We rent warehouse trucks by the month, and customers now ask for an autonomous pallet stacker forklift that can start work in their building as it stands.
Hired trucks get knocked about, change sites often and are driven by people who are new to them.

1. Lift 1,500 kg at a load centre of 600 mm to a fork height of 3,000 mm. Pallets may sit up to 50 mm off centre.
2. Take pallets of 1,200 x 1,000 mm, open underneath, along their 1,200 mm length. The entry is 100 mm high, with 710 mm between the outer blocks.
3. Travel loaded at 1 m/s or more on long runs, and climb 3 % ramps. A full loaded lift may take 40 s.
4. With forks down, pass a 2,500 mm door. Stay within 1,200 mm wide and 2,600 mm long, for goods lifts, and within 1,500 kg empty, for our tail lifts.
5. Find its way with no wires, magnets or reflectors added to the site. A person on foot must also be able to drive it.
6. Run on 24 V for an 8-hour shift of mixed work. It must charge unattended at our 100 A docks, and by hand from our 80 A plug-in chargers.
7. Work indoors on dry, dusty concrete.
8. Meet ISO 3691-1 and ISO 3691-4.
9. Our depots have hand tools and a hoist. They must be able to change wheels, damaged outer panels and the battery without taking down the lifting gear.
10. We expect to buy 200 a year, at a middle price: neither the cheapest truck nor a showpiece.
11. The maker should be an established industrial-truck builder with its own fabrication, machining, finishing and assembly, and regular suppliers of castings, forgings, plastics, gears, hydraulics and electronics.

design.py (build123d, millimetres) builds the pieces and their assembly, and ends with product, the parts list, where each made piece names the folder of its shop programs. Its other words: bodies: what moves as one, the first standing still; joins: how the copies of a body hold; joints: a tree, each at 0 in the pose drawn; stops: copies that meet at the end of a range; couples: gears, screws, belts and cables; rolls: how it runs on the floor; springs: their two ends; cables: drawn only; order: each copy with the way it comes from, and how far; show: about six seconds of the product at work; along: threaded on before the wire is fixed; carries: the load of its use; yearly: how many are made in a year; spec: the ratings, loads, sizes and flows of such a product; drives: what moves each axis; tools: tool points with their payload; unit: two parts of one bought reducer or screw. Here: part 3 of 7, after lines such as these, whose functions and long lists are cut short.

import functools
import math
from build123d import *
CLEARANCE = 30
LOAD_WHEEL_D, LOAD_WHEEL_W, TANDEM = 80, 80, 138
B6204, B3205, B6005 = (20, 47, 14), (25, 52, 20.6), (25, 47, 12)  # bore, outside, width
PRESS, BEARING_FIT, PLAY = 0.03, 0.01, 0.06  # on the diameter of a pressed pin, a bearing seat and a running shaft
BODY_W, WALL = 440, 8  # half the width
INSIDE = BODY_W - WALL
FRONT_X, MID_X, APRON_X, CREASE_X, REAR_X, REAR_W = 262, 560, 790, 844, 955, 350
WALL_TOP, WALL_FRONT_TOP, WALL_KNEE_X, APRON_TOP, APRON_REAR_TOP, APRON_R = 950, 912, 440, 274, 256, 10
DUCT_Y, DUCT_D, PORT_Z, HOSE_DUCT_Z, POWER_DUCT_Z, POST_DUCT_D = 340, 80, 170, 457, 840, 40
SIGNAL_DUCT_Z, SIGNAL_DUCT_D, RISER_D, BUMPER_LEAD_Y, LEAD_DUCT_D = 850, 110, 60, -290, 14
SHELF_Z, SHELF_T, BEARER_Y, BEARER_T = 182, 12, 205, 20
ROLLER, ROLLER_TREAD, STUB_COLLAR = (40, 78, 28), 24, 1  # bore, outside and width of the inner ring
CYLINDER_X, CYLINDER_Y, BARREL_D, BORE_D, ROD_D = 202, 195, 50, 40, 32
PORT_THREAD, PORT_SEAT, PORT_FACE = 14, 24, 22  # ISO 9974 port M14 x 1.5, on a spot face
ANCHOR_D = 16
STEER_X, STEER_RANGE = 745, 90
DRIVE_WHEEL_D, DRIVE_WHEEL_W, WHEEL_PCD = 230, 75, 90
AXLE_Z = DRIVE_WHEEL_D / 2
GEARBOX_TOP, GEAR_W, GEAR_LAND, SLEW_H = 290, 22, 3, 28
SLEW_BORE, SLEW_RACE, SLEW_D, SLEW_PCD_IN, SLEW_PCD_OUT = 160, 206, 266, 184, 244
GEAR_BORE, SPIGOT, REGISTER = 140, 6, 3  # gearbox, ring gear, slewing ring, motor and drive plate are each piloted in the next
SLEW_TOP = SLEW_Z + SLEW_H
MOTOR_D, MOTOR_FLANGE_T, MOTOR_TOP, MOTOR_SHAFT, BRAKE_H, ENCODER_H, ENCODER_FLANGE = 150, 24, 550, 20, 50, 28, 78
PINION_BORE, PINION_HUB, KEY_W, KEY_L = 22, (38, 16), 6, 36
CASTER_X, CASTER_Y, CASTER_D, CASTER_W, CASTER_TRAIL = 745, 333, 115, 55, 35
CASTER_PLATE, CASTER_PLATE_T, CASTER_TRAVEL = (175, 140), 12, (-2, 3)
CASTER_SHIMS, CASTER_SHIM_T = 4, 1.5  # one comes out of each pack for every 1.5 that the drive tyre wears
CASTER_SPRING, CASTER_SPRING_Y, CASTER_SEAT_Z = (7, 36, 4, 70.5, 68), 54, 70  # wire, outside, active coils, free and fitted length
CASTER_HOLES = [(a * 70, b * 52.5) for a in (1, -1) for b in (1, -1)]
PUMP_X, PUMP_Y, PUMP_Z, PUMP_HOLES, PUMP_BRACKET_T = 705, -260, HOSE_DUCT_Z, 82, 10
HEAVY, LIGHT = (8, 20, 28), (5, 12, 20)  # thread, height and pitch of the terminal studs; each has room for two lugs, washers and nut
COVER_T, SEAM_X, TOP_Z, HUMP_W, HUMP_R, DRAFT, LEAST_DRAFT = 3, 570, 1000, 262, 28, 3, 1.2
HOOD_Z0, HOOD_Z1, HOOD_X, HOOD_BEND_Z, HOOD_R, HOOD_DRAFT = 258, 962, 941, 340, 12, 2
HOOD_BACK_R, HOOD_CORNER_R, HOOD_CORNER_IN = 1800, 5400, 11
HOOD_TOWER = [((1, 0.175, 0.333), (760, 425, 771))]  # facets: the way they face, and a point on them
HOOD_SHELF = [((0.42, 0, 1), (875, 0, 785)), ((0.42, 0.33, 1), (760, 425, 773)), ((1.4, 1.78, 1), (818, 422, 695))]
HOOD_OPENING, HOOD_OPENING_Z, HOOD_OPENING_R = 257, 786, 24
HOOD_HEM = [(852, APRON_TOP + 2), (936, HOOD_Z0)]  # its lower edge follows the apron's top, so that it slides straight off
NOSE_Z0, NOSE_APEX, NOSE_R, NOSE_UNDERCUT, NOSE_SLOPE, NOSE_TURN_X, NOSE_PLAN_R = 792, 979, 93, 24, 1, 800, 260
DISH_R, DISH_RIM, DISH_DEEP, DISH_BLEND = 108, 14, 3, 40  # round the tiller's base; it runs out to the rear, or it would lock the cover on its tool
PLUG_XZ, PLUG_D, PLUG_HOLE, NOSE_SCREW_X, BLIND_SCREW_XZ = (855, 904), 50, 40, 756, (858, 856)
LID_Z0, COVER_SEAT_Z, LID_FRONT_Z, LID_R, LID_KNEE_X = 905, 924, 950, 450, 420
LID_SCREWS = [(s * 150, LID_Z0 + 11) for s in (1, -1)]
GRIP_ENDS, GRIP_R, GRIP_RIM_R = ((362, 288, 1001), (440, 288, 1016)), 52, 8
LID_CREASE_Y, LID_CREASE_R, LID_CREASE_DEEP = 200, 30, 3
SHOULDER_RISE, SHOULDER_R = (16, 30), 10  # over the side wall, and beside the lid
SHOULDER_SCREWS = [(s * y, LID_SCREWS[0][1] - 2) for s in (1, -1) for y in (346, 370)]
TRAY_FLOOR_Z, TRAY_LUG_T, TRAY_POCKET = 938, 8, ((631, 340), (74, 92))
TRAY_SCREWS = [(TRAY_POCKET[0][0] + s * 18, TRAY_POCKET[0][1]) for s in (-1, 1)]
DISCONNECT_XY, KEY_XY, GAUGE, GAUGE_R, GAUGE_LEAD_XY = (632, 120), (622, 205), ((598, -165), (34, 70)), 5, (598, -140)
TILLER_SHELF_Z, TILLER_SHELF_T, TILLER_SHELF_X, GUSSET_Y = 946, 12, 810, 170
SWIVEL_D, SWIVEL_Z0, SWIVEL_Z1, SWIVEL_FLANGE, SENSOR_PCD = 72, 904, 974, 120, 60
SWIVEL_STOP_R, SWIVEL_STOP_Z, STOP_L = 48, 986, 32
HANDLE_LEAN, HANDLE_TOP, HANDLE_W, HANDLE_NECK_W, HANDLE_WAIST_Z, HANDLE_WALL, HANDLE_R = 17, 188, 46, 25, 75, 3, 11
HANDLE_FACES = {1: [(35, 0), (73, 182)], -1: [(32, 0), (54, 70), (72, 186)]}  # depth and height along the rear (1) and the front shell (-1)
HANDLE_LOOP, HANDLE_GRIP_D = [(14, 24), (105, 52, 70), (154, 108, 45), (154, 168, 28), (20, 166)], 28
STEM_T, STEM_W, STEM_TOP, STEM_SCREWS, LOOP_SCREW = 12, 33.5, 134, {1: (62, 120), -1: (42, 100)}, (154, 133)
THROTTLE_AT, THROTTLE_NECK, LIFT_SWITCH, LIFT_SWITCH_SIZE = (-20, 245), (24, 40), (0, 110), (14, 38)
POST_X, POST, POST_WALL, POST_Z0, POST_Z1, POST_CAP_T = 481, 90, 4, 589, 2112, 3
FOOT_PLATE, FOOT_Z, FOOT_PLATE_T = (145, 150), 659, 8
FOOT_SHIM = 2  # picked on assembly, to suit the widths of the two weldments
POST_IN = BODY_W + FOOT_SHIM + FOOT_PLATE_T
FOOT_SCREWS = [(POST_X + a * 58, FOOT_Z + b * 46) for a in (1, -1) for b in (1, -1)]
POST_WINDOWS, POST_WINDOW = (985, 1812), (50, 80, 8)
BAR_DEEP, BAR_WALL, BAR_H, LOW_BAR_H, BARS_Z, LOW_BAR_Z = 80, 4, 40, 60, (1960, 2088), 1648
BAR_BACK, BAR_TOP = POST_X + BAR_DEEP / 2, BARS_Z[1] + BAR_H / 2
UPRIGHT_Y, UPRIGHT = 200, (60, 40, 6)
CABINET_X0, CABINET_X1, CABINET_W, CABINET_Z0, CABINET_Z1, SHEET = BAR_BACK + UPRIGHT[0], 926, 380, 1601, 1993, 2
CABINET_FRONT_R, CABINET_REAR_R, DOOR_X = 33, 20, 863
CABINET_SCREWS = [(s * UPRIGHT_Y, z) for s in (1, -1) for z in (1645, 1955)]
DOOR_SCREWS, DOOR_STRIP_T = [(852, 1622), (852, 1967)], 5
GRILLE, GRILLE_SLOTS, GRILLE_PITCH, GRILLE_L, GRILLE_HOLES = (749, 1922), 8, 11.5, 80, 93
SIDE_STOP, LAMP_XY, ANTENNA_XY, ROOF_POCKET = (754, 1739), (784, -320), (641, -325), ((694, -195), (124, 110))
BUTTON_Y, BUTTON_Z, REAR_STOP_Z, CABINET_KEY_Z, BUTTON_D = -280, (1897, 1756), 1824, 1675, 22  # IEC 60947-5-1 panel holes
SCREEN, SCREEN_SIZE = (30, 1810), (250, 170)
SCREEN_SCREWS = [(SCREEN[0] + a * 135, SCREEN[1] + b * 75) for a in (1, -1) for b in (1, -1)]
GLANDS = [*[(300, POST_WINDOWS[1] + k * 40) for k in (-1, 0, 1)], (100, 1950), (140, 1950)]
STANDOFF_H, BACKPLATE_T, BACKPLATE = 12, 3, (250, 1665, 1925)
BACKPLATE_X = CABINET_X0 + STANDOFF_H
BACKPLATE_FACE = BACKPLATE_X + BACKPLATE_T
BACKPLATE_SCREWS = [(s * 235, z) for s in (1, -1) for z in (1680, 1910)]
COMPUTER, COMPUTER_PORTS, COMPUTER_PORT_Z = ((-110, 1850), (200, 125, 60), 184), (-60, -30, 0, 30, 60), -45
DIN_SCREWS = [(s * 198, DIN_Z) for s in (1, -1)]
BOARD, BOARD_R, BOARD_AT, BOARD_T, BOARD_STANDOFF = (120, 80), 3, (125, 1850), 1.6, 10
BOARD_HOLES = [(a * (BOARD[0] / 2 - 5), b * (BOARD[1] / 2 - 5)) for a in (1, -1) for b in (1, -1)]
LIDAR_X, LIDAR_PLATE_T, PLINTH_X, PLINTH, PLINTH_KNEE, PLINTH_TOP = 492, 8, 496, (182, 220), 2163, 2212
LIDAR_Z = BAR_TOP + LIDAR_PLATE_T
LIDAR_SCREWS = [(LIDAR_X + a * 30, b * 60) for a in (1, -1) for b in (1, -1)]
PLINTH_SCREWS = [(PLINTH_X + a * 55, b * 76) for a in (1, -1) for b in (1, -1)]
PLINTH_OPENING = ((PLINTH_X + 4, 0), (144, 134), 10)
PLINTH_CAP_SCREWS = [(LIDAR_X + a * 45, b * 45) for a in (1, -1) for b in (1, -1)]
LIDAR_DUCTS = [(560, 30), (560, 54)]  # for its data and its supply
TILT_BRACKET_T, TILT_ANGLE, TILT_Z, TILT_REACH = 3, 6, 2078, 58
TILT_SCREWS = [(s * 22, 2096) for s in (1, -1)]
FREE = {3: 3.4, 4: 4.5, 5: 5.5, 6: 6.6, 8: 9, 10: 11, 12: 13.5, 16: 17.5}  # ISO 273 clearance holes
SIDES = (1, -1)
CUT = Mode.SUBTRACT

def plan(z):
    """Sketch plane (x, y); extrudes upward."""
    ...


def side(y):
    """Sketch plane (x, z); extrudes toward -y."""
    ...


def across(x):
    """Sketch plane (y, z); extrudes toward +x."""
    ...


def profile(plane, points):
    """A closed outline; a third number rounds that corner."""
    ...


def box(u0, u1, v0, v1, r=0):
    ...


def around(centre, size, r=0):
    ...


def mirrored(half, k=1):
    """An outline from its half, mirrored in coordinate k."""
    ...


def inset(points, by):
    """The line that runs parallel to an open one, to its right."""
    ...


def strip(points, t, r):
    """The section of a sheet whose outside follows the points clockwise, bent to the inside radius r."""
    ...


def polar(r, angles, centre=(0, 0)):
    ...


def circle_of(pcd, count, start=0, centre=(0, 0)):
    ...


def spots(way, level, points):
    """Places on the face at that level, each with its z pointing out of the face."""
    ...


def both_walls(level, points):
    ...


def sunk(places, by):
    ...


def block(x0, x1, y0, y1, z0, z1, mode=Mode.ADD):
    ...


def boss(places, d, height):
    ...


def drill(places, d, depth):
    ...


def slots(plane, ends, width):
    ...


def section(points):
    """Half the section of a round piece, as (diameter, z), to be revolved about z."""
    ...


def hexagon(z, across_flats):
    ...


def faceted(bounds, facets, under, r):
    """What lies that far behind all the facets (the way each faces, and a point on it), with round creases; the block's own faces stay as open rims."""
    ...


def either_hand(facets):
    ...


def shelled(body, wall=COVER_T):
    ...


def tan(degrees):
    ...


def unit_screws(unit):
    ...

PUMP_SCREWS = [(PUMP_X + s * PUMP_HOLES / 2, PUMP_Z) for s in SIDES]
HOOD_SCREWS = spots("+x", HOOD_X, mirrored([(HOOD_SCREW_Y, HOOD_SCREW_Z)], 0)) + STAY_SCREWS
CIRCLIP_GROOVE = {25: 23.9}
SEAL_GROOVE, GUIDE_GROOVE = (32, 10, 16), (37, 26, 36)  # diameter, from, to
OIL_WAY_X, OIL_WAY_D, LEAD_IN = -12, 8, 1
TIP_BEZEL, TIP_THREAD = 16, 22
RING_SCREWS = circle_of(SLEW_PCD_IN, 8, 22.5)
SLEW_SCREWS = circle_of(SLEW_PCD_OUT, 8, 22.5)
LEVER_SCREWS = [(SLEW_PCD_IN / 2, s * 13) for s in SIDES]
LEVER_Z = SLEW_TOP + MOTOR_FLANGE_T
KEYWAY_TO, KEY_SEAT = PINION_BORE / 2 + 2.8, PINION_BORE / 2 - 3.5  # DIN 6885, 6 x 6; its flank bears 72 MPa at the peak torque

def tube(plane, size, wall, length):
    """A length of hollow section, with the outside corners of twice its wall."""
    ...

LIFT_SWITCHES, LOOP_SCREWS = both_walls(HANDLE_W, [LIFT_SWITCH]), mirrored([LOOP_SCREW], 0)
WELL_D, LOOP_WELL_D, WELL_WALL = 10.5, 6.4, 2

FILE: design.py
@functools.cache
def handle_body(s, under):
    """The rear (1) or front (-1) half of the head as a solid, that far under its skin, with a looped grip on each side."""
    face, draft = HANDLE_FACES[s], s * tan(HOOD_DRAFT)
    facets = [((s * (b[1] - a[1]), 0, a[0] - b[0]), (s * a[0], 0, a[1])) for a, b in zip(face, face[1:])]
    facets += [((draft, 0, -1), (0, 0, 0)), ((s * (HANDLE_TOP - face[-1][1]) / face[-1][0], 0, 1), (0, 0, HANDLE_TOP))]
    facets += either_hand([((draft, 1, 0), (0, HANDLE_W, 0)), ((draft, 1, (HANDLE_NECK_W - HANDLE_W) / HANDLE_WAIST_Z), (0, HANDLE_NECK_W, 0))])
    with BuildPart() as body:
        add(faceted((0, s * 120, -100, 100, -50, 250), facets, under, HANDLE_R))
        for hand in SIDES:
            with BuildLine(Plane.YZ) as loop:
                FilletPolyline(*[(hand * p[0], p[1]) for p in HANDLE_LOOP], radius=[p[2] for p in HANDLE_LOOP[1:-1]])
            way = loop.line % 0
            with BuildSketch(Plane(loop.line @ 0, (s, 0, 0), way)):
                Circle(HANDLE_GRIP_D / 2 - under)
                split(bisect_by=Plane.YZ)
            sweep(path=loop.line)
    return body.part


def wells(s, more=0):
    """The drafted wells in which the screws' heads lie; with more, their walls."""
    seats = [(STEM_T / 2 + HANDLE_WALL, 0, z, WELL_D) for z in STEM_SCREWS[s]] + [(HANDLE_WALL, y, z, LOOP_WELL_D) for y, z in LOOP_SCREWS if s < 0]
    floor = HANDLE_WALL if more else 0
    return [Solid.make_cone(d / 2 + more, d / 2 + more + 80 * tan(1), 80, Plane((s * (x - floor), y, z), z_dir=(s, 0, 0))) for x, y, z, d in seats]


def handle_skin(s):
    with BuildPart() as skin:
        add(handle_body(s, 0))
        add(wells(s), mode=CUT)
    return skin.part


def head_shell(s):
    way = "+x" if s > 0 else "-x"
    with BuildPart() as room:
        add(handle_body(s, HANDLE_WALL))
        add(wells(s, WELL_WALL), mode=CUT)
        if s > 0:
            add([Solid.make_cone(3.2, 3.5, HANDLE_GRIP_D / 2, Plane((0, *p), z_dir=(1, 0, 0))) for p in LOOP_SCREWS], mode=CUT)
    with BuildPart() as part:
        add(handle_skin(s))
        add(room.part, mode=CUT)
        drill(spots(way, s * (STEM_T / 2 + HANDLE_WALL), [(0, z) for z in STEM_SCREWS[s]]), FREE[5], HANDLE_WALL)
        drill(spots("-x", -HANDLE_WALL, LOOP_SCREWS), *((2.3, HANDLE_GRIP_D / 2) if s > 0 else (3.2, HANDLE_WALL)))
        block(0, s * (STEM_T / 2 + (2 if s > 0 else 12)), -STEM_W / 2 - 0.3, STEM_W / 2 + 0.3, -1, 2 * HANDLE_WALL, CUT)
        extrude(profile(plan(HANDLE_TOP), around((0, 0), THROTTLE_NECK)), -2 * HANDLE_WALL, mode=CUT)
        for place in LIFT_SWITCHES:
            extrude(profile(Plane(place), around((0, 0), LIFT_SWITCH_SIZE, 2)), -2 * HANDLE_WALL, mode=CUT)
    return part.part


def make_head_front_shell():
    return head_shell(-1)


def make_head_rear_shell():
    return head_shell(1)


# ================================================================ gantry
def make_post():
    """The windows and the round hole face the truck; the harness runs inside."""
    with BuildPart() as part:
        tube(plan(POST_Z0), (POST, POST), POST_WALL, POST_Z1 - POST_Z0)
        for z in POST_WINDOWS:
            extrude(profile(side(POST_WALL - POST / 2), around((0, z), POST_WINDOW[:2], POST_WINDOW[2])), POST_WALL, mode=CUT)
        drill(spots("-y", -POST / 2, [(0, FOOT_Z)]), POST_DUCT_D, POST_WALL)
    return part.part


def make_post_cap():
    with BuildPart() as part:
        extrude(profile(Plane.XY, around((0, 0), (POST - 2, POST - 2), 2 * POST_WALL - 1)), POST_CAP_T)
    return part.part


def foot(face, t):
    with BuildPart() as part:
        extrude(profile(side(face), around((POST_X, FOOT_Z), FOOT_PLATE, 12)), t)
        drill(spots("+y", face, FOOT_SCREWS), FREE[10], t)
        drill(spots("+y", face, [(POST_X, FOOT_Z)]), POST_DUCT_D, t)
    return part.part


def make_foot_plate():
    return foot(POST_IN, FOOT_PLATE_T)


def make_foot_shim():
    return foot(BODY_W + FOOT_SHIM, FOOT_SHIM)


def make_top_bar():
    with BuildPart() as part:
        tube(side(POST_IN), (BAR_DEEP, BAR_H), BAR_WALL, 2 * POST_IN)
        drill(spots("+x", BAR_DEEP / 2, [(y, z - BARS_Z[1]) for y, z in TILT_SCREWS]), 4, BAR_WALL)
    return part.part


def make_middle_bar():
    with BuildPart() as part:
        tube(side(POST_IN), (BAR_DEEP, BAR_H), BAR_WALL, 2 * POST_IN)
        drill(spots("-z", -BAR_H / 2, [(0, 0)]), 6.5, BAR_WALL)  # vent
    return part.part


def make_low_bar():
    with BuildPart() as part:
        tube(side(POST_IN), (BAR_DEEP, LOW_BAR_H), BAR_WALL, 2 * POST_IN)
        drill(spots("-z", -LOW_BAR_H / 2, [(0, 0)]), 6.5, BAR_WALL)  # vent
    return part.part


UPRIGHT_Z = (LOW_BAR_Z - LOW_BAR_H / 2, BARS_Z[0] + BAR_H / 2)


def make_upright():
    with BuildPart() as part:
        tube(plan(UPRIGHT_Z[0]), UPRIGHT[:2], UPRIGHT[2], UPRIGHT_Z[1] - UPRIGHT_Z[0])
        drill(spots("+x", UPRIGHT[0] / 2, [(0, z) for _, z in CABINET_SCREWS[:2]]), 6, UPRIGHT[2])
    return part.part


PLINTH_FOOT = (PLINTH[0] - 8, PLINTH[1] - 34)


def make_lidar_plate():
    with BuildPart() as part:
        extrude(profile(plan(BAR_TOP), around((PLINTH_X, 0), [v - 4 for v in PLINTH_FOOT], 8)), LIDAR_PLATE_T)
        drill(spots("+z", LIDAR_Z, LIDAR_SCREWS + PLINTH_SCREWS), 5, LIDAR_PLATE_T)
        drill(spots("+z", LIDAR_Z, LIDAR_DUCTS), LEAD_DUCT_D, LIDAR_PLATE_T)
    return part.part


LIDAR_HEAD_D = 92
PLINTH_BOUNDS = (PLINTH_X - 200, PLINTH_X + 200, -200, 200)


def plinth_sides(lean_x, lean_y):
    return [*[((s, 0, lean_x), (PLINTH_X + s * PLINTH[0] / 2, 0, PLINTH_KNEE)) for s in SIDES], *either_hand([((0, 1, lean_y), (0, PLINTH[1] / 2, PLINTH_KNEE))])]


@functools.cache
def plinth_body(under):
    """The lower half of the lidar's housing as a solid, that far under its skin."""
    flare = [(foot - knee) / 2 / (PLINTH_KNEE - LIDAR_Z) for foot, knee in zip(PLINTH_FOOT, PLINTH)]
    return faceted((*PLINTH_BOUNDS, LIDAR_Z - 50, PLINTH_KNEE + 30), [((0, 0, -1), (0, 0, LIDAR_Z)), *plinth_sides(*flare)], under, 8)


@functools.cache
def plinth_cap_body(under):
    return faceted((*PLINTH_BOUNDS, PLINTH_KNEE - 30, PLINTH_TOP + 50), [((0, 0, 1), (0, 0, PLINTH_TOP)), *plinth_sides(tan(LEAST_DRAFT), tan(LEAST_DRAFT))], under, 8)


def make_plinth():
    with BuildPart() as part:
        shelled(plinth_body)
        split(bisect_by=plan(PLINTH_KNEE), keep=Keep.BOTTOM)
        extrude(profile(plan(LIDAR_Z), around(*PLINTH_OPENING)), COVER_T, mode=CUT)
        drill(spots("+z", LIDAR_Z + COVER_T, PLINTH_SCREWS), FREE[5], COVER_T)
    return part.part


def make_plinth_cap():
    with BuildPart() as part:
        shelled(plinth_cap_body)
        split(bisect_by=plan(PLINTH_KNEE + 1))
        drill(spots("+z", PLINTH_TOP, [(LIDAR_X, 0)]), LIDAR_HEAD_D + 4, COVER_T)
        drill(spots("+z", PLINTH_TOP, PLINTH_CAP_SCREWS), FREE[4], COVER_T)
    return part.part


TILT = Pos(BAR_BACK, 0, TILT_Z) * Rot(0, TILT_ANGLE, 0) * Pos(TILT_REACH, 0, 0)
TILT_SENSOR_SCREWS = [(0, s * 24) for s in SIDES]


def make_sensor_bracket():
    end = (TILT * Pos(30, 0, 0)).position
    top = TILT * Pos(0, 0, TILT_BRACKET_T)
    with BuildPart() as part:
        extrude(profile(Plane.XZ, strip([(end.X, end.Z), (BAR_BACK, TILT_Z), (BAR_BACK, BAR_TOP - 1)], TILT_BRACKET_T, TILT_BRACKET_T)), 35, both=True)
        drill(spots("+x", BAR_BACK + TILT_BRACKET_T, TILT_SCREWS), FREE[4], TILT_BRACKET_T)
        drill([top * Pos(x, y) for x, y in TILT_SENSOR_SCREWS], FREE[4], TILT_BRACKET_T)
        drill([top], 22, TILT_BRACKET_T)
    return part.part


# ================================================================ cabinet
GRILLE_SCREWS = [(GRILLE[0] + a * GRILLE_HOLES / 2, GRILLE[1] + b * GRILLE_HOLES / 2) for a in SIDES for b in SIDES]
BUTTON_HOLE = BUTTON_D + 0.4
M5_STANDOFF, M3_STANDOFF = 7.1, 4.2
CLINCH = {4: (5.4, 7.9), 5: (6.4, 8.7)}  # shank and body of a self-clinching nut


def make_cabinet_shell():
    rows = [GRILLE[1] + (k - (GRILLE_SLOTS - 1) / 2) * GRILLE_PITCH for k in range(GRILLE_SLOTS)]
    with BuildPart() as part:
        extrude(profile(plan(CABINET_Z0 + SHEET), strip(mirrored([(DOOR_X, -CABINET_W), (CABINET_X0, -CABINET_W)]), SHEET, CABINET_FRONT_R)), CABINET_Z1 - CABINET_Z0 - 2 * SHEET)
        extrude(slots(Plane.XZ, [[(GRILLE[0] + s * (GRILLE_L / 2 - 2), z) for s in SIDES] for z in rows], 4), CABINET_W, both=True, mode=CUT)
        drill(both_walls(CABINET_W, GRILLE_SCREWS), FREE[4], SHEET)
        drill(both_walls(CABINET_W, DOOR_SCREWS), FREE[5], SHEET)
        drill(both_walls(CABINET_W, [SIDE_STOP]) + spots("-x", CABINET_X0, GLANDS), BUTTON_HOLE, SHEET)
        drill(spots("-x", CABINET_X0, CABINET_SCREWS), FREE[6], SHEET)
        drill(spots("-x", CABINET_X0, BACKPLATE_SCREWS), M5_STANDOFF, SHEET)
    return part.part


def cabinet_plan(z):
    return profile(plan(z), mirrored([(CABINET_X0, CABINET_W, CABINET_FRONT_R + SHEET), (CABINET_X1, CABINET_W, CABINET_REAR_R + SHEET)]))


def make_cabinet_roof():
    with BuildPart() as part:
        extrude(cabinet_plan(CABINET_Z1 - SHEET), SHEET)
        extrude(profile(plan(CABINET_Z1 - SHEET), around(*ROOF_POCKET, 6)), SHEET, mode=CUT)
        drill(spots("+z", CABINET_Z1, [LAMP_XY]), BUTTON_HOLE, SHEET)
    return part.part


def make_cabinet_floor():
    with BuildPart() as part:
        extrude(cabinet_plan(CABINET_Z0), SHEET)
        drill(spots("-z", CABINET_Z0, [ANTENNA_XY]), BUTTON_HOLE, SHEET)
    return part.part


def make_cabinet_door():
    with BuildPart() as part:
        extrude(profile(plan(CABINET_Z0 + SHEET + 1), strip(mirrored([(DOOR_X + 1, CABINET_W), (CABINET_X1, CABINET_W)]), SHEET, CABINET_REAR_R)), CABINET_Z1 - CABINET_Z0 - 2 * SHEET - 2)
        extrude(profile(across(CABINET_X1 - SHEET), around(SCREEN, [v + 2 for v in SCREEN_SIZE], 3)), SHEET, mode=CUT)
        drill(spots("+x", CABINET_X1, [(BUTTON_Y, z) for z in (*BUTTON_Z, REAR_STOP_Z, CABINET_KEY_Z)]), BUTTON_HOLE, SHEET)
        drill(spots("+x", CABINET_X1, SCREEN_SCREWS), FREE[4], SHEET)
    return part.part


def make_door_strip():
    with BuildPart() as part:
        extrude(profile(side(CABINET_W - SHEET), box(DOOR_X - 22, DOOR_X + 22, CABINET_Z0 + 8, CABINET_Z1 - 8, 4)), DOOR_STRIP_T)
        drill(spots("+y", CABINET_W - SHEET, DOOR_SCREWS), 5, DOOR_STRIP_T)
    return part.part


BOARD_SCREWS = [(BOARD_AT[0] + u, BOARD_AT[1] + v) for u, v in BOARD_HOLES]


def make_backplate():
    half, z0, z1 = BACKPLATE
    with BuildPart() as part:
        extrude(profile(across(BACKPLATE_X), box(-half, half, z0, z1, 6)), BACKPLATE_T)
        drill(spots("+x", BACKPLATE_FACE, BACKPLATE_SCREWS), FREE[5], BACKPLATE_T)
        drill(spots("+x", BACKPLATE_FACE, unit_screws(COMPUTER)), CLINCH[5][0], BACKPLATE_T)
        drill(spots("+x", BACKPLATE_FACE, DIN_SCREWS), CLINCH[4][0], BACKPLATE_T)
        drill(spots("+x", BACKPLATE_FACE, BOARD_SCREWS), M3_STANDOFF, BACKPLATE_T)
    return part.part


def make_signal_board():
    """Switches the three lamps and the sounder, on the computer's orders, which come over RS-485."""
    with BuildPart() as part:
        extrude(profile(Plane.XY, around((0, 0), BOARD, BOARD_R)), BOARD_T)
        drill(spots("+z", BOARD_T, BOARD_HOLES), 3.2, BOARD_T)
    return part.part


# ================================================================ covers
def crowned(plane, reach, radius):
    """A wall that stands upright to HOOD_BEND_Z and then leans in on an arc, with all that lies inside it."""
    with BuildSketch(plane) as sketch:
        with BuildLine():
            arc = CenterArc((reach - radius, HOOD_BEND_Z), radius, 0, math.degrees(math.asin((HOOD_Z1 + 100 - HOOD_BEND_Z) / radius)))
            Polyline(arc @ 1, (reach - 1400, (arc @ 1).Y), (reach - 1400, HOOD_Z0 - 50), (reach, HOOD_Z0 - 50), arc @ 0)
        make_face()
    return sketch.sketch


@functools.cache
def hood_body(under):
    """The rear cover as a solid, that far under its skin: an upright tower and a lower, faceted shelf."""
    ends = (SEAM_X - 40, HOOD_Z0 - 30, HOOD_Z1 + 30)
    corner = Vector(BODY_W - REAR_W, REAR_X - CREASE_X).normalized()
    reach = corner.dot(Vector(CREASE_X, BODY_W)) - HOOD_CORNER_IN
    lumps = []
    for facets, low in ((HOOD_TOWER, True), (HOOD_SHELF, False)):
        with BuildPart() as lump:
            block(ends[0], REAR_X, -BODY_W, BODY_W, ends[1], ends[2])
            extrude(crowned(Plane.XZ, HOOD_X - under, HOOD_BACK_R - under), 600, both=True, mode=Mode.INTERSECT)
            for s in SIDES:
                wall = Plane((0, 0, 0), (corner.X, s * corner.Y, 0), (s * corner.Y, -corner.X, 0))
                extrude(crowned(wall, reach - under, HOOD_CORNER_R - under), 1500, both=True, mode=Mode.INTERSECT)
            for (nx, ny, nz), (x, y, z) in [((tan(HOOD_DRAFT), 1, 0), (SEAM_X, INSIDE - 1, 0)), *facets]:
                for s in SIDES if ny else (1,):
                    split(bisect_by=Plane((x, s * y, z), z_dir=(nx, s * ny, nz)).offset(-under), keep=Keep.BOTTOM)
            if low:
                split(bisect_by=plan(HOOD_Z1 - 240))
            open_faces = [f for f in lump.faces().filter_by(GeomType.PLANE) if abs(f.normal_at().Z) > 0.999 or f.normal_at().X < -0.999]
            rims = [e for f in open_faces for e in f.edges()]
            fillet([e for e in lump.edges() if e not in rims and not is_smooth(lump.part, e)], HOOD_R - under)
        lumps.append(lump.part)
    with BuildPart() as body:
        add(lumps)
    return body.part


def is_smooth(solid, edge):
    at = edge @ 0.5
    a, b = [f.normal_at(at) for f in solid.faces() if edge in f.edges()]
    return a.dot(b) > 0.9999


def hood_opening():
    return box(-HOOD_OPENING, HOOD_OPENING, HOOD_OPENING_Z, HOOD_Z1 + 60, HOOD_OPENING_R)


def make_rear_cover():
    with BuildPart() as part:
        shelled(hood_body)
        split(bisect_by=across(SEAM_X))
        split(bisect_by=plan(HOOD_Z0))
        split(bisect_by=plan(HOOD_Z1), keep=Keep.BOTTOM)
        extrude(profile(across(SEAM_X), hood_opening()), 400, mode=CUT)
        extrude(profile(Plane.XZ, [(SEAM_X, HOOD_Z0), (SEAM_X, HOOD_HEM[0][1]), *HOOD_HEM]), BODY_W, both=True, mode=CUT)
        drill(sunk(HOOD_SCREWS, -1), FREE[6], COVER_T + 2)
    return part.part


def nose_flank(x):
    """Half the width of the top cover at x, and how far its flank has turned in there."""
    if x <= NOSE_TURN_X:
        return HUMP_W - (x - SEAM_X) * tan(DRAFT), DRAFT
    start = math.radians(DRAFT)
    turn = math.asin((x - NOSE_TURN_X) / NOSE_PLAN_R + math.sin(start))
    return nose_flank(NOSE_TURN_X)[0] - NOSE_PLAN_R * (math.cos(start) - math.cos(turn)), math.degrees(turn)


def on_nose_flank(x, z):
    y, turn = nose_flank(x)
    return [Location(Plane((x, s * y, z), (1, -s * tan(turn), 0), (tan(turn), s, 0))) for s in SIDES]


def on_nose_top(x, y):
    return Pos(x, y, TOP_Z - (x - SEAM_X) * tan(NOSE_SLOPE)) * Rot(0, NOSE_SLOPE, 0)


def tiller_dish(under):
    floor, foot, rim = inset([(0, -DISH_DEEP), (DISH_R - DISH_RIM, -DISH_DEEP), (DISH_R + DISH_RIM, DISH_DEEP)], under)
    half = [(*foot, DISH_BLEND + under), rim, (rim[0], 10)]
    with BuildPart() as dish:
        revolve(profile(Plane.YZ, [floor, *half, (0, 10)]), Axis.Z, 180)
        extrude(profile(Plane.YZ, mirrored(half, 0)), NOSE_APEX - STEER_X, dir=(1, 0, 0))
    return dish.part


@functools.cache
def nose_body(under):
    """The top cover as a solid, that far under its skin."""
    x0, z0 = SEAM_X - 40, NOSE_Z0 - 60
    apex_z = TOP_Z - (NOSE_APEX - SEAM_X) * tan(NOSE_SLOPE)
    crest = inset([(x0, TOP_Z + 40 * tan(NOSE_SLOPE)), (NOSE_APEX, apex_z), (NOSE_APEX - (apex_z - z0) * tan(NOSE_UNDERCUT), z0)], under)
    flank = [(p * Pos(0, 0, -under)).position for x in (x0 - 10, NOSE_TURN_X, NOSE_TURN_X + 80, NOSE_TURN_X + 160) for p in on_nose_flank(x, 0)[:1]]
    with BuildPart() as body:
        extrude(profile(Plane.XZ, [(x0, crest[0][1]), (*crest[1], NOSE_R - under), crest[2], (x0, crest[2][1])]), 300, both=True)
        with BuildSketch():
            with BuildLine():
                Polyline((flank[0].X, 0), flank[0], flank[1])
                ThreePointArc(*flank[1:])
                Line(flank[3], (flank[3].X, 0))
                mirror(about=Plane.XZ)
            make_face()
        extrude(amount=TOP_Z + 50, mode=Mode.INTERSECT)
        rims = [*body.faces().sort_by(Axis.X)[0].edges(), *body.faces().sort_by(Axis.Z)[0].edges()]
        fillet([e for e in body.edges() if e not in rims and not is_smooth(body.part, e)], HUMP_R - under)
        add(on_nose_top(STEER_X, 0) * tiller_dish(under), mode=CUT)
    return body.part


NOSE_SCREWS = on_nose_flank(NOSE_SCREW_X, TILLER_SHELF_Z + TILLER_SHELF_T / 2)
NOSE_HOLES = [(on_nose_flank(*PLUG_XZ), PLUG_HOLE), (NOSE_SCREWS + on_nose_flank(*BLIND_SCREW_XZ), FREE[5]),
              ([on_nose_top(*KEY_XY)], BUTTON_D + 0.5), ([on_nose_top(*DISCONNECT_XY)], 24)]
SPINDLE_HOLE = SWIVEL_D + STOP_L + 8  # the spindle's stop pin swings in it, under the tiller's base


def make_top_cover():
    with BuildPart() as part:
        shelled(nose_body)
        split(bisect_by=across(SEAM_X))
        split(bisect_by=plan(NOSE_Z0))
        drill(spots("+z", TOP_Z, [(STEER_X, 0)]), SPINDLE_HOLE, 12)
        extrude(profile(plan(TOP_Z), around(*GAUGE, GAUGE_R)), -12, mode=CUT)
        for places, d in NOSE_HOLES:
            drill(sunk(places, -2), d, COVER_T + 5)
    return part.part


def cover_front(z):
    """The drafted front of lid and shoulders, which lies against the top of the bulkhead."""
    return FRONT_X - COVER_T + (z - COVER_SEAT_Z) * tan(LEAST_DRAFT)


def lid_corners(solid):
    """The sharp edges of the lid's skin, but for those of its open back and underside."""
    rims = [*solid.faces().sort_by(Axis.X)[-1].edges(), *solid.faces().sort_by(Axis.Z)[0].edges()]
    return [e for e in solid.edges() if e not in rims and not is_smooth(solid, e)]


@functools.cache
def lid_body(under):
    """The battery lid as a solid, that far under its skin, with a crease along each shoulder and a finger scoop in it."""
    x1, z0 = MID_X + 50, LID_Z0 - 30
    crest = inset([(cover_front(z0), z0), (cover_front(LID_FRONT_Z), LID_FRONT_Z), (LID_KNEE_X, TOP_Z), (x1, TOP_Z)], under)
    flank = inset([(-HUMP_W - 30 * tan(DRAFT), z0), (-HUMP_W + (TOP_Z + 20 - LID_Z0) * tan(DRAFT), TOP_Z + 20)], under)
    with BuildPart() as body:
        extrude(profile(Plane.XZ, [crest[0], (*crest[1], HUMP_R + 4 - under), (*crest[2], LID_R - under), crest[3], (x1, z0)]), 300, both=True)
        extrude(profile(across(FRONT_X - 20), mirrored([(flank[0][0], z0), flank[1]], 0)), 400, mode=Mode.INTERSECT)
        fillet(lid_corners(body.part), HUMP_R - under)
        for s in SIDES:
            a, b = [Vector(x, s * y, z) for x, y, z in GRIP_ENDS]
            with BuildSketch(Plane((a + b) / 2, b - a, (b - a).cross(Vector(0, s, 1)))):
                SlotCenterToCenter((b - a).length, 2 * (GRIP_R + under))
                split(bisect_by=Plane.XZ)
            revolve(axis=Axis(a, b - a), mode=CUT)
        fillet(lid_corners(body.part), GRIP_RIM_R - under)
        rise = LID_CREASE_R - LID_CREASE_DEEP
        front = (FRONT_X - 30, LID_FRONT_Z - (30 - COVER_T) * (TOP_Z - LID_FRONT_Z) / (LID_KNEE_X - FRONT_X))
        for s in SIDES:
            with BuildLine(side(s * LID_CREASE_Y)) as crease:
                FilletPolyline(*inset([front, (LID_KNEE_X, TOP_Z), (x1 + 10, TOP_Z)], -rise), radius=LID_R + rise)
            with BuildSketch(Plane(crease.line @ 0, (0, 1, 0), crease.line % 0)):
                Circle(LID_CREASE_R + under)
            sweep(path=crease.line, mode=CUT)
    return body.part


def make_battery_lid():
    with BuildPart() as part:
        shelled(lid_body)
        split(bisect_by=across(SEAM_X - 3), keep=Keep.BOTTOM)
        split(bisect_by=plan(LID_Z0))
        drill(spots("-x", cover_front(LID_Z0), LID_SCREWS), FREE[6], 2 * COVER_T)
    return part.part


SHOULDER_Y = (HUMP_W + 2, INSIDE - 0.5)
SHOULDER_CROSSFALL = (SHOULDER_RISE[1] - SHOULDER_RISE[0]) / (SHOULDER_Y[1] - SHOULDER_Y[0])


@functools.cache
def shoulder_body(under):
    """The white strip between side wall and lid as a solid, that far under its skin."""
    knee, fall = (WALL_KNEE_X, SHOULDER_Y[1], WALL_TOP + SHOULDER_RISE[0]), (WALL_TOP - WALL_FRONT_TOP) / (WALL_KNEE_X - FRONT_X)
    return faceted((FRONT_X - 50, SEAM_X + 40, 0, 500, LID_Z0 - 30, TOP_Z + 50), [
        ((-1, 0, tan(LEAST_DRAFT)), (cover_front(0), 0, 0)), ((0, -1, tan(HOOD_DRAFT)), (0, SHOULDER_Y[0], LID_Z0)), ((0, 1, tan(LEAST_DRAFT)), (0, SHOULDER_Y[1], LID_Z0)),
        ((0, SHOULDER_CROSSFALL, 1), knee), ((-fall, SHOULDER_CROSSFALL, 1), knee)], under, SHOULDER_R)


def make_far_shoulder():
    with BuildPart() as part:
        shelled(shoulder_body)
        split(bisect_by=across(SEAM_X - 3), keep=Keep.BOTTOM)
        split(bisect_by=plan(LID_Z0))
        drill(spots("-x", cover_front(LID_Z0), SHOULDER_SCREWS[:2]), FREE[6], 2 * COVER_T)
    return part.part


def make_near_shoulder():
    with BuildPart() as part:
        add(make_far_shoulder())
        mirror(about=Plane.XZ, mode=Mode.REPLACE)
    return part.part


@functools.cache
def tray_body(under):
    """It closes the rear cover's top beside the hump, with a pocket for small things; a piece of its own."""
    gap, y0, y1 = COVER_T + 0.7, HUMP_W + 1, INSIDE - 1
    way, point = HOOD_TOWER[0]
    top = ((0, (TOP_Z - HOOD_Z1 - 16) / (y1 - y0), 1), (0, y0, TOP_Z - 8))
    (x, y), (long, wide), slope, draft = *TRAY_POCKET, tan(2 * DRAFT), tan(LEAST_DRAFT)
    with BuildPart() as body:
        add(faceted((SEAM_X - 50, REAR_X, 0, 500, TRAY_FLOOR_Z - 30, TOP_Z + 50), [
            top, ((-1, 0, draft), (SEAM_X, 0, TRAY_FLOOR_Z)), ((-tan(DRAFT), -1, draft), (SEAM_X, y0, TRAY_FLOOR_Z)), ((tan(HOOD_DRAFT), 1, draft), (SEAM_X, y1 - gap, TRAY_FLOOR_Z)),
            (way, Vector(point) - Vector(way).normalized() * gap)], under, SHOULDER_R))
        add(faceted((0, REAR_X, 0, 500, 0, TOP_Z + 50), [
            ((0, 0, -1), (0, 0, TRAY_FLOOR_Z + COVER_T)), *[((s, 0, -slope), (x + s * long / 2, 0, TRAY_FLOOR_Z)) for s in SIDES],
            *[((0, s, -slope), (0, y + s * wide / 2, TRAY_FLOOR_Z)) for s in SIDES]], -under, SHOULDER_R), mode=CUT)
        fillet(next(f for f in body.faces() if f.inner_wires()).inner_wires()[0].edges(), 5 - under)
    return body.part


def make_far_tray():
    with BuildPart() as part:
        shelled(tray_body)
        split(bisect_by=plan(TRAY_FLOOR_Z))
        drill(spots("+z", TRAY_FLOOR_Z + COVER_T, TRAY_SCREWS), FREE[5], COVER_T)
    return part.part


def make_near_tray():
    with BuildPart() as part:
        add(make_far_tray())
        mirror(about=Plane.XZ, mode=Mode.REPLACE)
    return part.part


# ================================================================ standard parts
HEADS = {"ISO4762": {3: (5.5, 3), 4: (7, 4), 5: (8.5, 5), 6: (10, 6), 8: (13, 8), 10: (16, 10), 12: (18, 12)},
         "ISO7380": {4: (7.6, 2.2), 5: (9.5, 2.75), 6: (10.5, 3.3), 8: (14, 4.4)}, "TAPPING": {2.9: (5.5, 2.3)}}
ORIGIN = [Location()]


@functools.cache
def make_screw(standard, d, length):
    if standard == "ISO10642":
        head, top = [(d, -0.62 * d), (2.24 * d, 0)], 0
    else:
        wide, top = HEADS[standard][d]
        head = [(d, 0), (wide, 0), (wide, 0.9 * top), (wide - 0.2 * top, top)] if standard == "ISO4762" else [(d, 0), (wide, 0), (wide, 0.15 * top), (0.8 * wide, 0.7 * top), (0.55 * wide, top)]
    tip = [(1, -length), (d, 0.8 * d - length)] if standard == "TAPPING" else [(0.85 * d, -length), (d, 0.1 * d - length)]
    with BuildPart() as part:
        revolve(section([(0, -length), *tip, *head, (0, top)]), Axis.Z)
        extrude(hexagon(top, (0.8 if standard == "ISO4762" else 0.6) * d), -(0.55 if standard == "ISO4762" else 0.35) * d, mode=CUT)
    return part.part


def make_set_screw(d, length):
    with BuildPart() as part:
        revolve(section([(0, -length), (0.85 * d, -length), (d, 0.075 * d - length), (d, 0), (0, 0)]), Axis.Z)
        extrude(hexagon(0, d / 2), -0.6 * d, mode=CUT)
    return part.part


def make_nut(d, across_flats, height):
    with BuildPart() as part:
        extrude(hexagon(0, across_flats), height)
        drill([Pos(0, 0, height)], d, height)
    return part.part


def make_clinch_nut(d):
    shank, body = CLINCH[d]
    with BuildPart() as part:
        revolve(section([(d, -0.9), (shank, -0.9), (shank, 0), (body, 0), (body, 2), (d, 2)]), Axis.Z)
    return part.part


def make_ring(bore, outside, height):
    """A washer, shim, bush, seal or standoff."""
    with BuildPart() as part:
        revolve(section(box(bore, outside, 0, height)), Axis.Z)
    return part.part


def make_tip_sensor():
    with BuildPart() as part:
        revolve(section([(0, 0), (TIP_BEZEL, 0), (12, 6 - TIP_BEZEL / 2), (12, -TIP_THREAD), (10, -TIP_THREAD), (10, -50), (0, -50)]), Axis.Z)
    return part.part


def make_dowel(d, length):
    with BuildPart() as part:
        revolve(section([(0, 0), (0.8 * d, 0), (d, 0.1 * d), (d, length - 0.1 * d), (0.8 * d, length), (0, length)]), Axis.Z)
    return part.part


def make_spring_pin(d, length):
    """ISO 8752, as it sits in its hole."""
    with BuildPart() as part:
        revolve(section([(0.6 * d, 0), (0.85 * d, 0), (d, 0.2 * d), (d, length - 0.2 * d), (0.85 * d, length), (0.6 * d, length)]), Axis.Z)
        block(0, d, -0.05 * d, 0.05 * d, 0, length, CUT)
    return part.part


def make_circlip(d):
    """DIN 471."""
    with BuildPart() as part:
        revolve(section(box(CIRCLIP_GROOVE[d], 1.2 * d, 0, 1.2)), Axis.Z)
        block(0, d, -1.5, 1.5, 0, 1.2, CUT)
    return part.part


def make_guide_ring():
    with BuildPart() as part:
        revolve(section(box(GUIDE_GROOVE[0], BORE_D - 0.04, 0, 9.7)), Axis.Z)
        block(0, BORE_D, -1, 1, 0, 9.7, CUT)
    return part.part


def make_o_ring(bore, cord):
    with BuildPart() as part:
        Torus((bore + cord) / 2, cord / 2)
    return part.part


def race(size):
    return size[0] + 0.32 * (size[1] - size[0])

def make_inner_ring(size):
    return make_ring(size[0], race(size), size[2])


def make_outer_ring(size):
    return make_ring(race(size) + 0.6, size[1], size[2])


def make_roller_ring():
    """A mast roller's thick outer ring, narrower than its inner one."""
    bore, z0 = race(ROLLER) + 0.6, (ROLLER[2] - ROLLER_TREAD) / 2
    with BuildPart() as part:
        revolve(section([(bore, z0), (ROLLER[1], z0, 0.5), (ROLLER[1], z0 + ROLLER_TREAD, 0.5), (bore, z0 + ROLLER_TREAD)]), Axis.Z)
    return part.part


def make_key():
    with BuildPart() as part:
        block(KEY_SEAT, KEY_SEAT + KEY_W, -KEY_W / 2, KEY_W / 2, 3, 3 + KEY_L)
    return part.part


# ================================================================ bought wheels, anchors and hydraulics
def make_load_wheel():
    w, seat, deep = LOAD_WHEEL_W / 2, B6204[1] - BEARING_FIT, B6204[2]
    with BuildPart() as part:
        revolve(section(mirrored([(seat - 6, w - deep), (seat, w - deep), (seat, w), (LOAD_WHEEL_D, w, 4)])), Axis.Z)
    return part.part


CASTER_TOP = SHELF_Z - CASTER_SHIMS * CASTER_SHIM_T
CASTER_PLATE_Z, CASTER_YOKE_Z, CASTER_BLOCK = CASTER_TOP - CASTER_PLATE_T, CASTER_SEAT_Z + CASTER_SPRING[4], 24
CASTER_SPRINGS = [(CASTER_TRAIL, s * CASTER_SPRING_Y) for s in SIDES]
CASTER_LEG_Y, CASTER_LEG_T, CASTER_PEG = CASTER_W / 2 + 0.5, 6, (CASTER_SPRING[1] - 2 * CASTER_SPRING[0] - 1, 10)


def make_caster_plate():
    with BuildPart() as part:
        extrude(profile(plan(CASTER_PLATE_Z), around((0, 0), CASTER_PLATE, 12)), CASTER_PLATE_T)
        drill(spots("+z", CASTER_TOP, CASTER_HOLES), FREE[10], CASTER_PLATE_T)
        drill(spots("+z", CASTER_TOP, [(0, 0)]), 30.1, CASTER_PLATE_T)
        drill(spots("+z", CASTER_TOP, [(0, 0)]), 44, 6)
    return part.part


def make_caster_fork():
    """The axle's blocks slide in the slots of its legs, and its yoke seats the springs."""
    top, (z0, z1) = CASTER_PLATE_Z - 0.1, [(CASTER_D + s * CASTER_BLOCK) / 2 + end for s, end in zip((-1, 1), CASTER_TRAVEL)]
    with BuildPart() as part:
        revolve(section([(0, CASTER_YOKE_Z), (92, CASTER_YOKE_Z), (92, top - 6), (84, top), (30, top), (30, CASTER_TOP - 5.9), (42, CASTER_TOP - 5.9), (42, CASTER_TOP - 1), (0, CASTER_TOP - 1)]), Axis.Z)
        extrude(profile(plan(CASTER_YOKE_Z), mirrored([(-32, 36, 8), (CASTER_TRAIL - 20, 72, 14), (CASTER_TRAIL + 22, 72, 14)])), 10)
        boss(spots("-z", CASTER_YOKE_Z, CASTER_SPRINGS), *CASTER_PEG)
        for y in (CASTER_LEG_Y + CASTER_LEG_T, -CASTER_LEG_Y):
            extrude(profile(side(y), [(-30, CASTER_YOKE_Z), (CASTER_TRAIL - 22, z0 - 12, 8), (CASTER_TRAIL + 22, z0 - 12, 8), (CASTER_TRAIL + 22, CASTER_YOKE_Z)]), CASTER_LEG_T)
            extrude(profile(side(y), around((CASTER_TRAIL, (z0 + z1) / 2), (CASTER_BLOCK + 0.2, z1 - z0))), CASTER_LEG_T, mode=CUT)
    return part.part


def make_caster_axle():
    z, out, half = CASTER_D / 2, CASTER_LEG_Y + CASTER_LEG_T + 0.2, CASTER_SPRING[1] / 2
    with BuildPart() as part:
        boss(spots("+y", -out, [(CASTER_TRAIL, z)]), 20, 2 * out)
        for s in SIDES:
            block(CASTER_TRAIL - CASTER_BLOCK / 2, CASTER_TRAIL + CASTER_BLOCK / 2, s * (CASTER_LEG_Y - 0.3), s * out, z - CASTER_BLOCK / 2, z + CASTER_BLOCK / 2)
            block(CASTER_TRAIL - half, CASTER_TRAIL + half, s * out, s * (CASTER_SPRING_Y + half), z - CASTER_BLOCK / 2, CASTER_SEAT_Z)
        boss(spots("+z", CASTER_SEAT_Z, CASTER_SPRINGS), *CASTER_PEG)
    return part.part


def make_caster_wheel():
    w = CASTER_W / 2
    with BuildPart() as part:
        revolve(section(mirrored([(20.1, w), (52, w), (56, w - 8), (84, w - 8), (88, w), (CASTER_D, w, 6)])), Axis.Z)
    return part.part


ANCHOR_STUD, ANCHOR_HEAD = 100, 42


def make_chain_anchor():
    """Its clevis is slotted for the links of a 15.875 mm leaf chain."""
    with BuildPart() as part:
        revolve(section([(0, -ANCHOR_STUD), (ANCHOR_D - 2, -ANCHOR_STUD), (ANCHOR_D, 1 - ANCHOR_STUD), (ANCHOR_D, 0), (0, 0)]), Axis.Z)
        extrude(profile(side(13), [(-10, 0), (10, 0), (10, ANCHOR_HEAD, 9), (-10, ANCHOR_HEAD, 9)]), 26)
        for s in SIDES:
            block(-10, 10, s * 2.2, s * 7.4, 18, ANCHOR_HEAD, CUT)
        boss(spots("+y", -15, [(0, ANCHOR_HEAD - 10)]), 6, 30)
    return part.part


def make_hose_fitting():
    with BuildPart() as part:
        revolve(section([(0, -12), (PORT_THREAD, -12), (PORT_THREAD, 0), (22, 0), (22, 3), (16, 3), (16, 30), (0, 30)]), Axis.Z)
        extrude(hexagon(3, 19), 8)
        extrude(hexagon(16, 19), 14)
        drill([Pos(0, 0, 30)], 8, 42)
    return part.part


# the power unit's origin is the middle between its two fixing holes; it stands out toward -y
PUMP_MID, PUMP_PORT_Y = -70, -DUCT_Y - PUMP_Y
PUMP_TAPS = spots("+y", 0, [(x - PUMP_X, 0) for x, _ in PUMP_SCREWS])
PUMP_PORT = spots("-x", -60, [(PUMP_PORT_Y, 0)])
PUMP_STUDS, PUMP_CONTROLLER_TOP, TEE_PITCH = [(-98, s * 32) for s in SIDES], 160, 32
TANK_SCREWS = [(a * 50, PUMP_MID + b * 50) for a in SIDES for b in SIDES]
FILLER, FILLER_D, FILLER_Z = (160, PUMP_MID - 5), 34, (-88, -32)  # where its elbow leaves the tank, and its mouth


def make_valve_block():
    """With check valve, relief valve, proportional lowering valve and flow limiter; the gear pump hangs under it in the tank."""
    with BuildPart() as part:
        block(-60, 60, -132, 0, -19, 19)
        block(-32, 32, PUMP_MID - 28, PUMP_MID + 28, -105, -19)
        boss(spots("-z", -105, [(15, PUMP_MID)]), 14, 115)
        boss(spots("-z", -220, [(15, PUMP_MID)]), 60, 22)
        boss(spots("+x", 60, [(-100, 0)]), 20, 8)
        block(68, 108, -118, -82, -17, 17)
        boss(spots("+x", 60, [(-40, 0)]), 20, 34)
        drill(PUMP_TAPS, 10, 22)
        drill(spots("+z", 19, TANK_SCREWS), FREE[6], 38)
        drill(PUMP_PORT, PORT_THREAD, 16)
    return part.part


def make_oil_tank():
    """Its filler stands out at the rear end, where nothing is above it once the rear cover is off."""
    (x, y), (low, mouth) = FILLER, FILLER_Z
    with BuildPart() as part:
        for t, mode in ((0, Mode.ADD), (3, CUT)):
            with BuildPart(mode=mode) as shell:
                block(t - 120, 120 - t, PUMP_MID - 67 + t, PUMP_MID + 58 - t, t - 250, -50 - t)
                fillet(shell.edges(), 16 - t)
                with BuildLine(side(y)) as neck:
                    FilletPolyline((100, low), (x, low), (x, mouth), radius=25)
                with BuildSketch(Plane(neck.line @ 0, z_dir=neck.line % 0)):
                    Circle(FILLER_D / 2 - t)
                sweep(path=neck.line)
        boss(spots("+z", mouth, [FILLER]), FILLER_D + 10, 20)
        boss(spots("+z", -52, [(0, PUMP_MID)]), 104, 33)
        extrude(profile(plan(-31), around((0, PUMP_MID), (120, 120), 10)), 12)
        drill(spots("+z", -19, TANK_SCREWS), 6, 12)
        drill(spots("+z", -19, [(0, PUMP_MID)]), 96, 36)
        for rib in (-46, 46):
            extrude(profile(side(PUMP_MID - 66), around((rib, -150), (44, 130), 8)), 3)
    return part.part


def make_pump_motor():
    """With its speed controller, which has a stud for each pole of the supply and is strapped to the motor's two terminals."""
    ribs = [p for z in range(30, 140, 12) for p in ((114, z), (110, z), (110, z + 5), (114, z + 5))]
    with BuildPart() as part:
        revolve(section([(0, 19), (114, 19), *ribs, (114, 160), (118, 160), (118, 198), (100, 209), (0, 209)]), Axis.Z)
        extrude(profile(plan(19), around((0, 0), (120, 120), 10)), 10)
        drill(spots("+z", 29, [(x, y - PUMP_MID) for x, y in TANK_SCREWS]), FREE[6], 10)
        block(-70, -50, -18, 18, 85, 110)
        extrude(profile(plan(60), box(-114, -66, -55, 55, 5)), PUMP_CONTROLLER_TOP - 60)
        boss(spots("+z", PUMP_CONTROLLER_TOP, PUMP_STUDS), *HEAVY[:2])
        for s in SIDES:
            boss(spots("+z", PUMP_CONTROLLER_TOP, [(-76, s * 12)]), 8, 20)
            block(-82, -50, s * 6, s * 18, PUMP_CONTROLLER_TOP + 12, PUMP_CONTROLLER_TOP + 15)
    return part.part


def make_hose_tee():
    outlets = [(0, s * TEE_PITCH / 2) for s in SIDES]
    with BuildPart() as part:
        revolve(section([(0, -12), (PORT_THREAD, -12), (PORT_THREAD, 0), (0, 0)]), Axis.Z)
        extrude(hexagon(0, 19), 8)
        block(-11, 11, -TEE_PITCH / 2 - 11, TEE_PITCH / 2 + 11, 8, 26)
        boss(spots("+z", 26, outlets), 16, 14)
        drill(spots("-z", -12, [(0, 0)]), 8, 32)
        drill(spots("+y", TEE_PITCH / 2 + 4, [(0, 17)]), 7, TEE_PITCH + 8)
        drill(spots("+z", 40, outlets), 6, 23)
    return part.part


# ================================================================ bought drive unit (origin: the steering axis, on the floor)
WHEEL_SCREWS = circle_of(WHEEL_PCD, 5, 90, (0, AXLE_Z))
HUB_Y, WHEEL_WEB, INPUT_D, INPUT_Z = 5, 12, 30, 248
INPUT_BEARING_D, INPUT_BEARING_W, INPUT_BEARING_Z = 55, 13, 275
HELICAL_D, BEVEL_D, CROWN_WHEEL_D = 100, 20, 144  # pitch circles, as of INPUT_D
LAYSHAFT_Y = (INPUT_D + HELICAL_D) / 2
BRAKE_SCREWS, ENCODER_SCREWS = circle_of(112, 3, 60), circle_of(66, 2)
BRAKE_TOP = MOTOR_TOP + BRAKE_H
BRAKE_DISC_Z, SHOULDER_ROOM = MOTOR_TOP + 4, 1  # the motor shaft's shoulders stand clear of the gearbox's input and of the brake disc
ROTOR, MOTOR_BOARD_X, MOTOR_STUDS = (80, 395, 515), -83, [MOTOR_TOP - 22 - k * HEAVY[2] for k in range(3)]


def layshaft_section(under):
    """The helical wheel, a journal and the bevel pinion, that far under their size."""
    z0, wheel = AXLE_Z + CROWN_WHEEL_D / 2 - 18 + under, HELICAL_D - 0.4 - 2 * under
    return section([(0, z0), (BEVEL_D - 0.4 - 2 * under, z0), (BEVEL_D - 0.4 - 2 * under, z0 + 30), (25 - 2 * under, z0 + 30), (25 - 2 * under, INPUT_Z + under), (wheel, INPUT_Z + under),
                    (wheel, INPUT_Z + 18 - under), (0, INPUT_Z + 18 - under)])


def make_gearbox_layshaft():
    with BuildPart() as part:
        revolve(layshaft_section(0), Axis.Z)
    return part.part


def make_gearbox_housing():
    """The input runs down the steering axis; helical and bevel stages lie in the case beside the wheel."""
    with BuildPart() as part:
        with BuildSketch(side(118)):
            with BuildLine():
                sump = CenterArc((0, AXLE_Z), AXLE_Z - CLEARANCE, 172, 196)
                Polyline(sump @ 1, (62, GEARBOX_TOP - 16), (-62, GEARBOX_TOP - 16), sump @ 0)
            make_face()
        extrude(amount=70)
        chamfer(part.faces().sort_by(Axis.Y)[-1].edges(), 6)
        revolve(section([(0, 240), (150, 240), (204, 266), (210, 266), (210, GEARBOX_TOP), (GEAR_BORE - PLAY, GEARBOX_TOP), (GEAR_BORE - PLAY, GEARBOX_TOP + SPIGOT), (0, GEARBOX_TOP + SPIGOT)]), Axis.Z)
        boss(spots("+y", HUB_Y + 20.2, [(0, AXLE_Z)]), 112, 104)
        boss(spots("+y", 110, [(0, 215)]), 64, 16)
        boss(spots("+y", 110, polar(69, range(135, 406, 45), (0, AXLE_Z))), 13, 15)
        drill(spots("-y", HUB_Y + 20, [(0, AXLE_Z)]), 50.1, 85)
        boss([Pos(0, LAYSHAFT_Y, INPUT_Z - 8)], HELICAL_D + 14, 36)
        drill(spots("-y", LAYSHAFT_Y - BEVEL_D / 2, [(0, AXLE_Z)]), CROWN_WHEEL_D + 10, 38)
        revolve(layshaft_section(-0.1).moved(Pos(0, LAYSHAFT_Y, 0)), Axis((0, LAYSHAFT_Y, 0), (0, 0, 1)), mode=CUT)
        drill([Pos(0, 0, GEARBOX_TOP + SPIGOT)], INPUT_D + 0.1, GEARBOX_TOP + SPIGOT - INPUT_Z + 0.1)
        drill([Pos(0, 0, INPUT_BEARING_Z + INPUT_BEARING_W + 0.1)], INPUT_BEARING_D + 0.1, INPUT_BEARING_W + 0.2)
        drill(spots("+z", GEARBOX_TOP, RING_SCREWS), 8, 18)
    return part.part


def make_gearbox_output():
    with BuildPart() as part:
        boss(spots("+y", HUB_Y - WHEEL_WEB, [(0, AXLE_Z)]), 50, WHEEL_WEB + 104.8)
        boss(spots("+y", HUB_Y, [(0, AXLE_Z)]), 120, 20)
        boss(spots("+y", LAYSHAFT_Y + BEVEL_D / 2, [(0, AXLE_Z)]), CROWN_WHEEL_D + 6, 16)
        drill(spots("-y", HUB_Y, WHEEL_SCREWS), 10, 20)
    return part.part


def make_gearbox_input():
    with BuildPart() as part:
        boss([Pos(0, 0, INPUT_Z)], INPUT_D, GEARBOX_TOP + SPIGOT - INPUT_Z)
        boss([Pos(0, 0, INPUT_BEARING_Z)], INPUT_BEARING_D, INPUT_BEARING_W)
        extrude(shaft_flat(INPUT_Z + 8), 40, mode=CUT)
        chamfer(part.faces().sort_by(Axis.Z)[-1].inner_wires()[0].edges(), LEAD_IN)
    return part.part


def shaft_flat(z, play=0):
    """The section by which the motor shaft carries torque: a hub's bore or, less the play, the shaft."""
    with BuildSketch(plan(z)) as sketch:
        Circle((MOTOR_SHAFT - play) / 2)
        Rectangle(MOTOR_SHAFT - 3 - play, MOTOR_SHAFT, mode=Mode.INTERSECT)
    return sketch.sketch


def make_drive_wheel():
    """Its axis is z, which points to the gearbox."""
    w, z0 = DRIVE_WHEEL_W / 2, HUB_Y - WHEEL_WEB
    with BuildPart() as part:
        revolve(section([(50.1, z0), (170, z0, 6), (176, -w), (DRIVE_WHEEL_D, -w, 7), (DRIVE_WHEEL_D, w, 7), (176, w), (170, HUB_Y, 6), (50.1, HUB_Y)]), Axis.Z)
        drill(spots("+z", HUB_Y, [(x, AXLE_Z - z) for x, z in WHEEL_SCREWS]), FREE[10], WHEEL_WEB)
    return part.part


def make_slew_inner():
    mid = SLEW_H / 2
    with BuildPart() as part:
        revolve(section([(SLEW_BORE, 0), (SLEW_RACE, 0), (SLEW_RACE, mid - 6), (SLEW_RACE + 12, mid), (SLEW_RACE, mid + 6), (SLEW_RACE, SLEW_H), (SLEW_BORE, SLEW_H)]), Axis.Z)
        drill(spots("+z", SLEW_H, RING_SCREWS), FREE[8], SLEW_H)
    return part.part


def make_slew_outer():
    mid, d = SLEW_H / 2, SLEW_RACE + 0.2
    with BuildPart() as part:
        revolve(section([(SLEW_D, 0), (d, 0), (d, mid - 6), (d + 12, mid), (d, mid + 6), (d, SLEW_H), (SLEW_D, SLEW_H)]), Axis.Z)
        drill(spots("+z", SLEW_H, SLEW_SCREWS), 8, 20)
    return part.part


def make_traction_stator():
    d, z0, z1 = ROTOR
    fins = [p for z in range(int(LEVER_Z) + 25, MOTOR_TOP - 30, 14) for p in ((MOTOR_D, z), (MOTOR_D - 12, z), (MOTOR_D - 12, z + 8), (MOTOR_D, z + 8))]
    bore = MOTOR_SHAFT + 0.1
    with BuildPart() as part:
        revolve(section([(bore, SLEW_TOP - 10), (SLEW_BORE - PLAY, SLEW_TOP - 10), (SLEW_BORE - PLAY, SLEW_TOP), (SLEW_RACE, SLEW_TOP), (SLEW_RACE, LEVER_Z), (MOTOR_D, LEVER_Z),
                         *fins, (MOTOR_D, MOTOR_TOP), (bore, MOTOR_TOP), (bore, z1 + 0.2), (d + 1.2, z1 + 0.2), (d + 1.2, z0 - 0.2), (bore, z0 - 0.2)]), Axis.Z)
        block(MOTOR_BOARD_X, -60, -20, 20, MOTOR_STUDS[-1] - 16, MOTOR_STUDS[0] + 16)
        boss(spots("-x", MOTOR_BOARD_X, [(0, z) for z in MOTOR_STUDS]), *HEAVY[:2])
        for z in MOTOR_STUDS[1:]:
            extrude(profile(across(MOTOR_BOARD_X), around((0, z + HEAVY[2] / 2), (36, 2))), -HEAVY[1])
        drill(spots("+z", LEVER_Z, RING_SCREWS), FREE[8], MOTOR_FLANGE_T)
        drill(spots("+z", LEVER_Z, LEVER_SCREWS), 8, 16)
        drill(spots("+z", MOTOR_TOP, BRAKE_SCREWS), 6, 16)
    return part.part


def make_traction_rotor():
    """Its ends slide into the gearbox's greased input, the brake disc and the encoder disc, and drive them by two flats; each of these is kept in place by its own housing."""
    d, z0, z1 = ROTOR
    low, high = GEARBOX_TOP + SPIGOT + SHOULDER_ROOM, BRAKE_DISC_Z - SHOULDER_ROOM
    with BuildPart() as part:
        extrude(shaft_flat(INPUT_Z + 10, PLAY), BRAKE_TOP + ENCODER_H - 8 - INPUT_Z - 10)
        chamfer(part.faces().filter_by(Axis.Z).edges(), LEAD_IN)
        boss([Pos(0, 0, low)], MOTOR_SHAFT, high - low)
        boss([Pos(0, 0, z0)], d, z1 - z0)
    return part.part
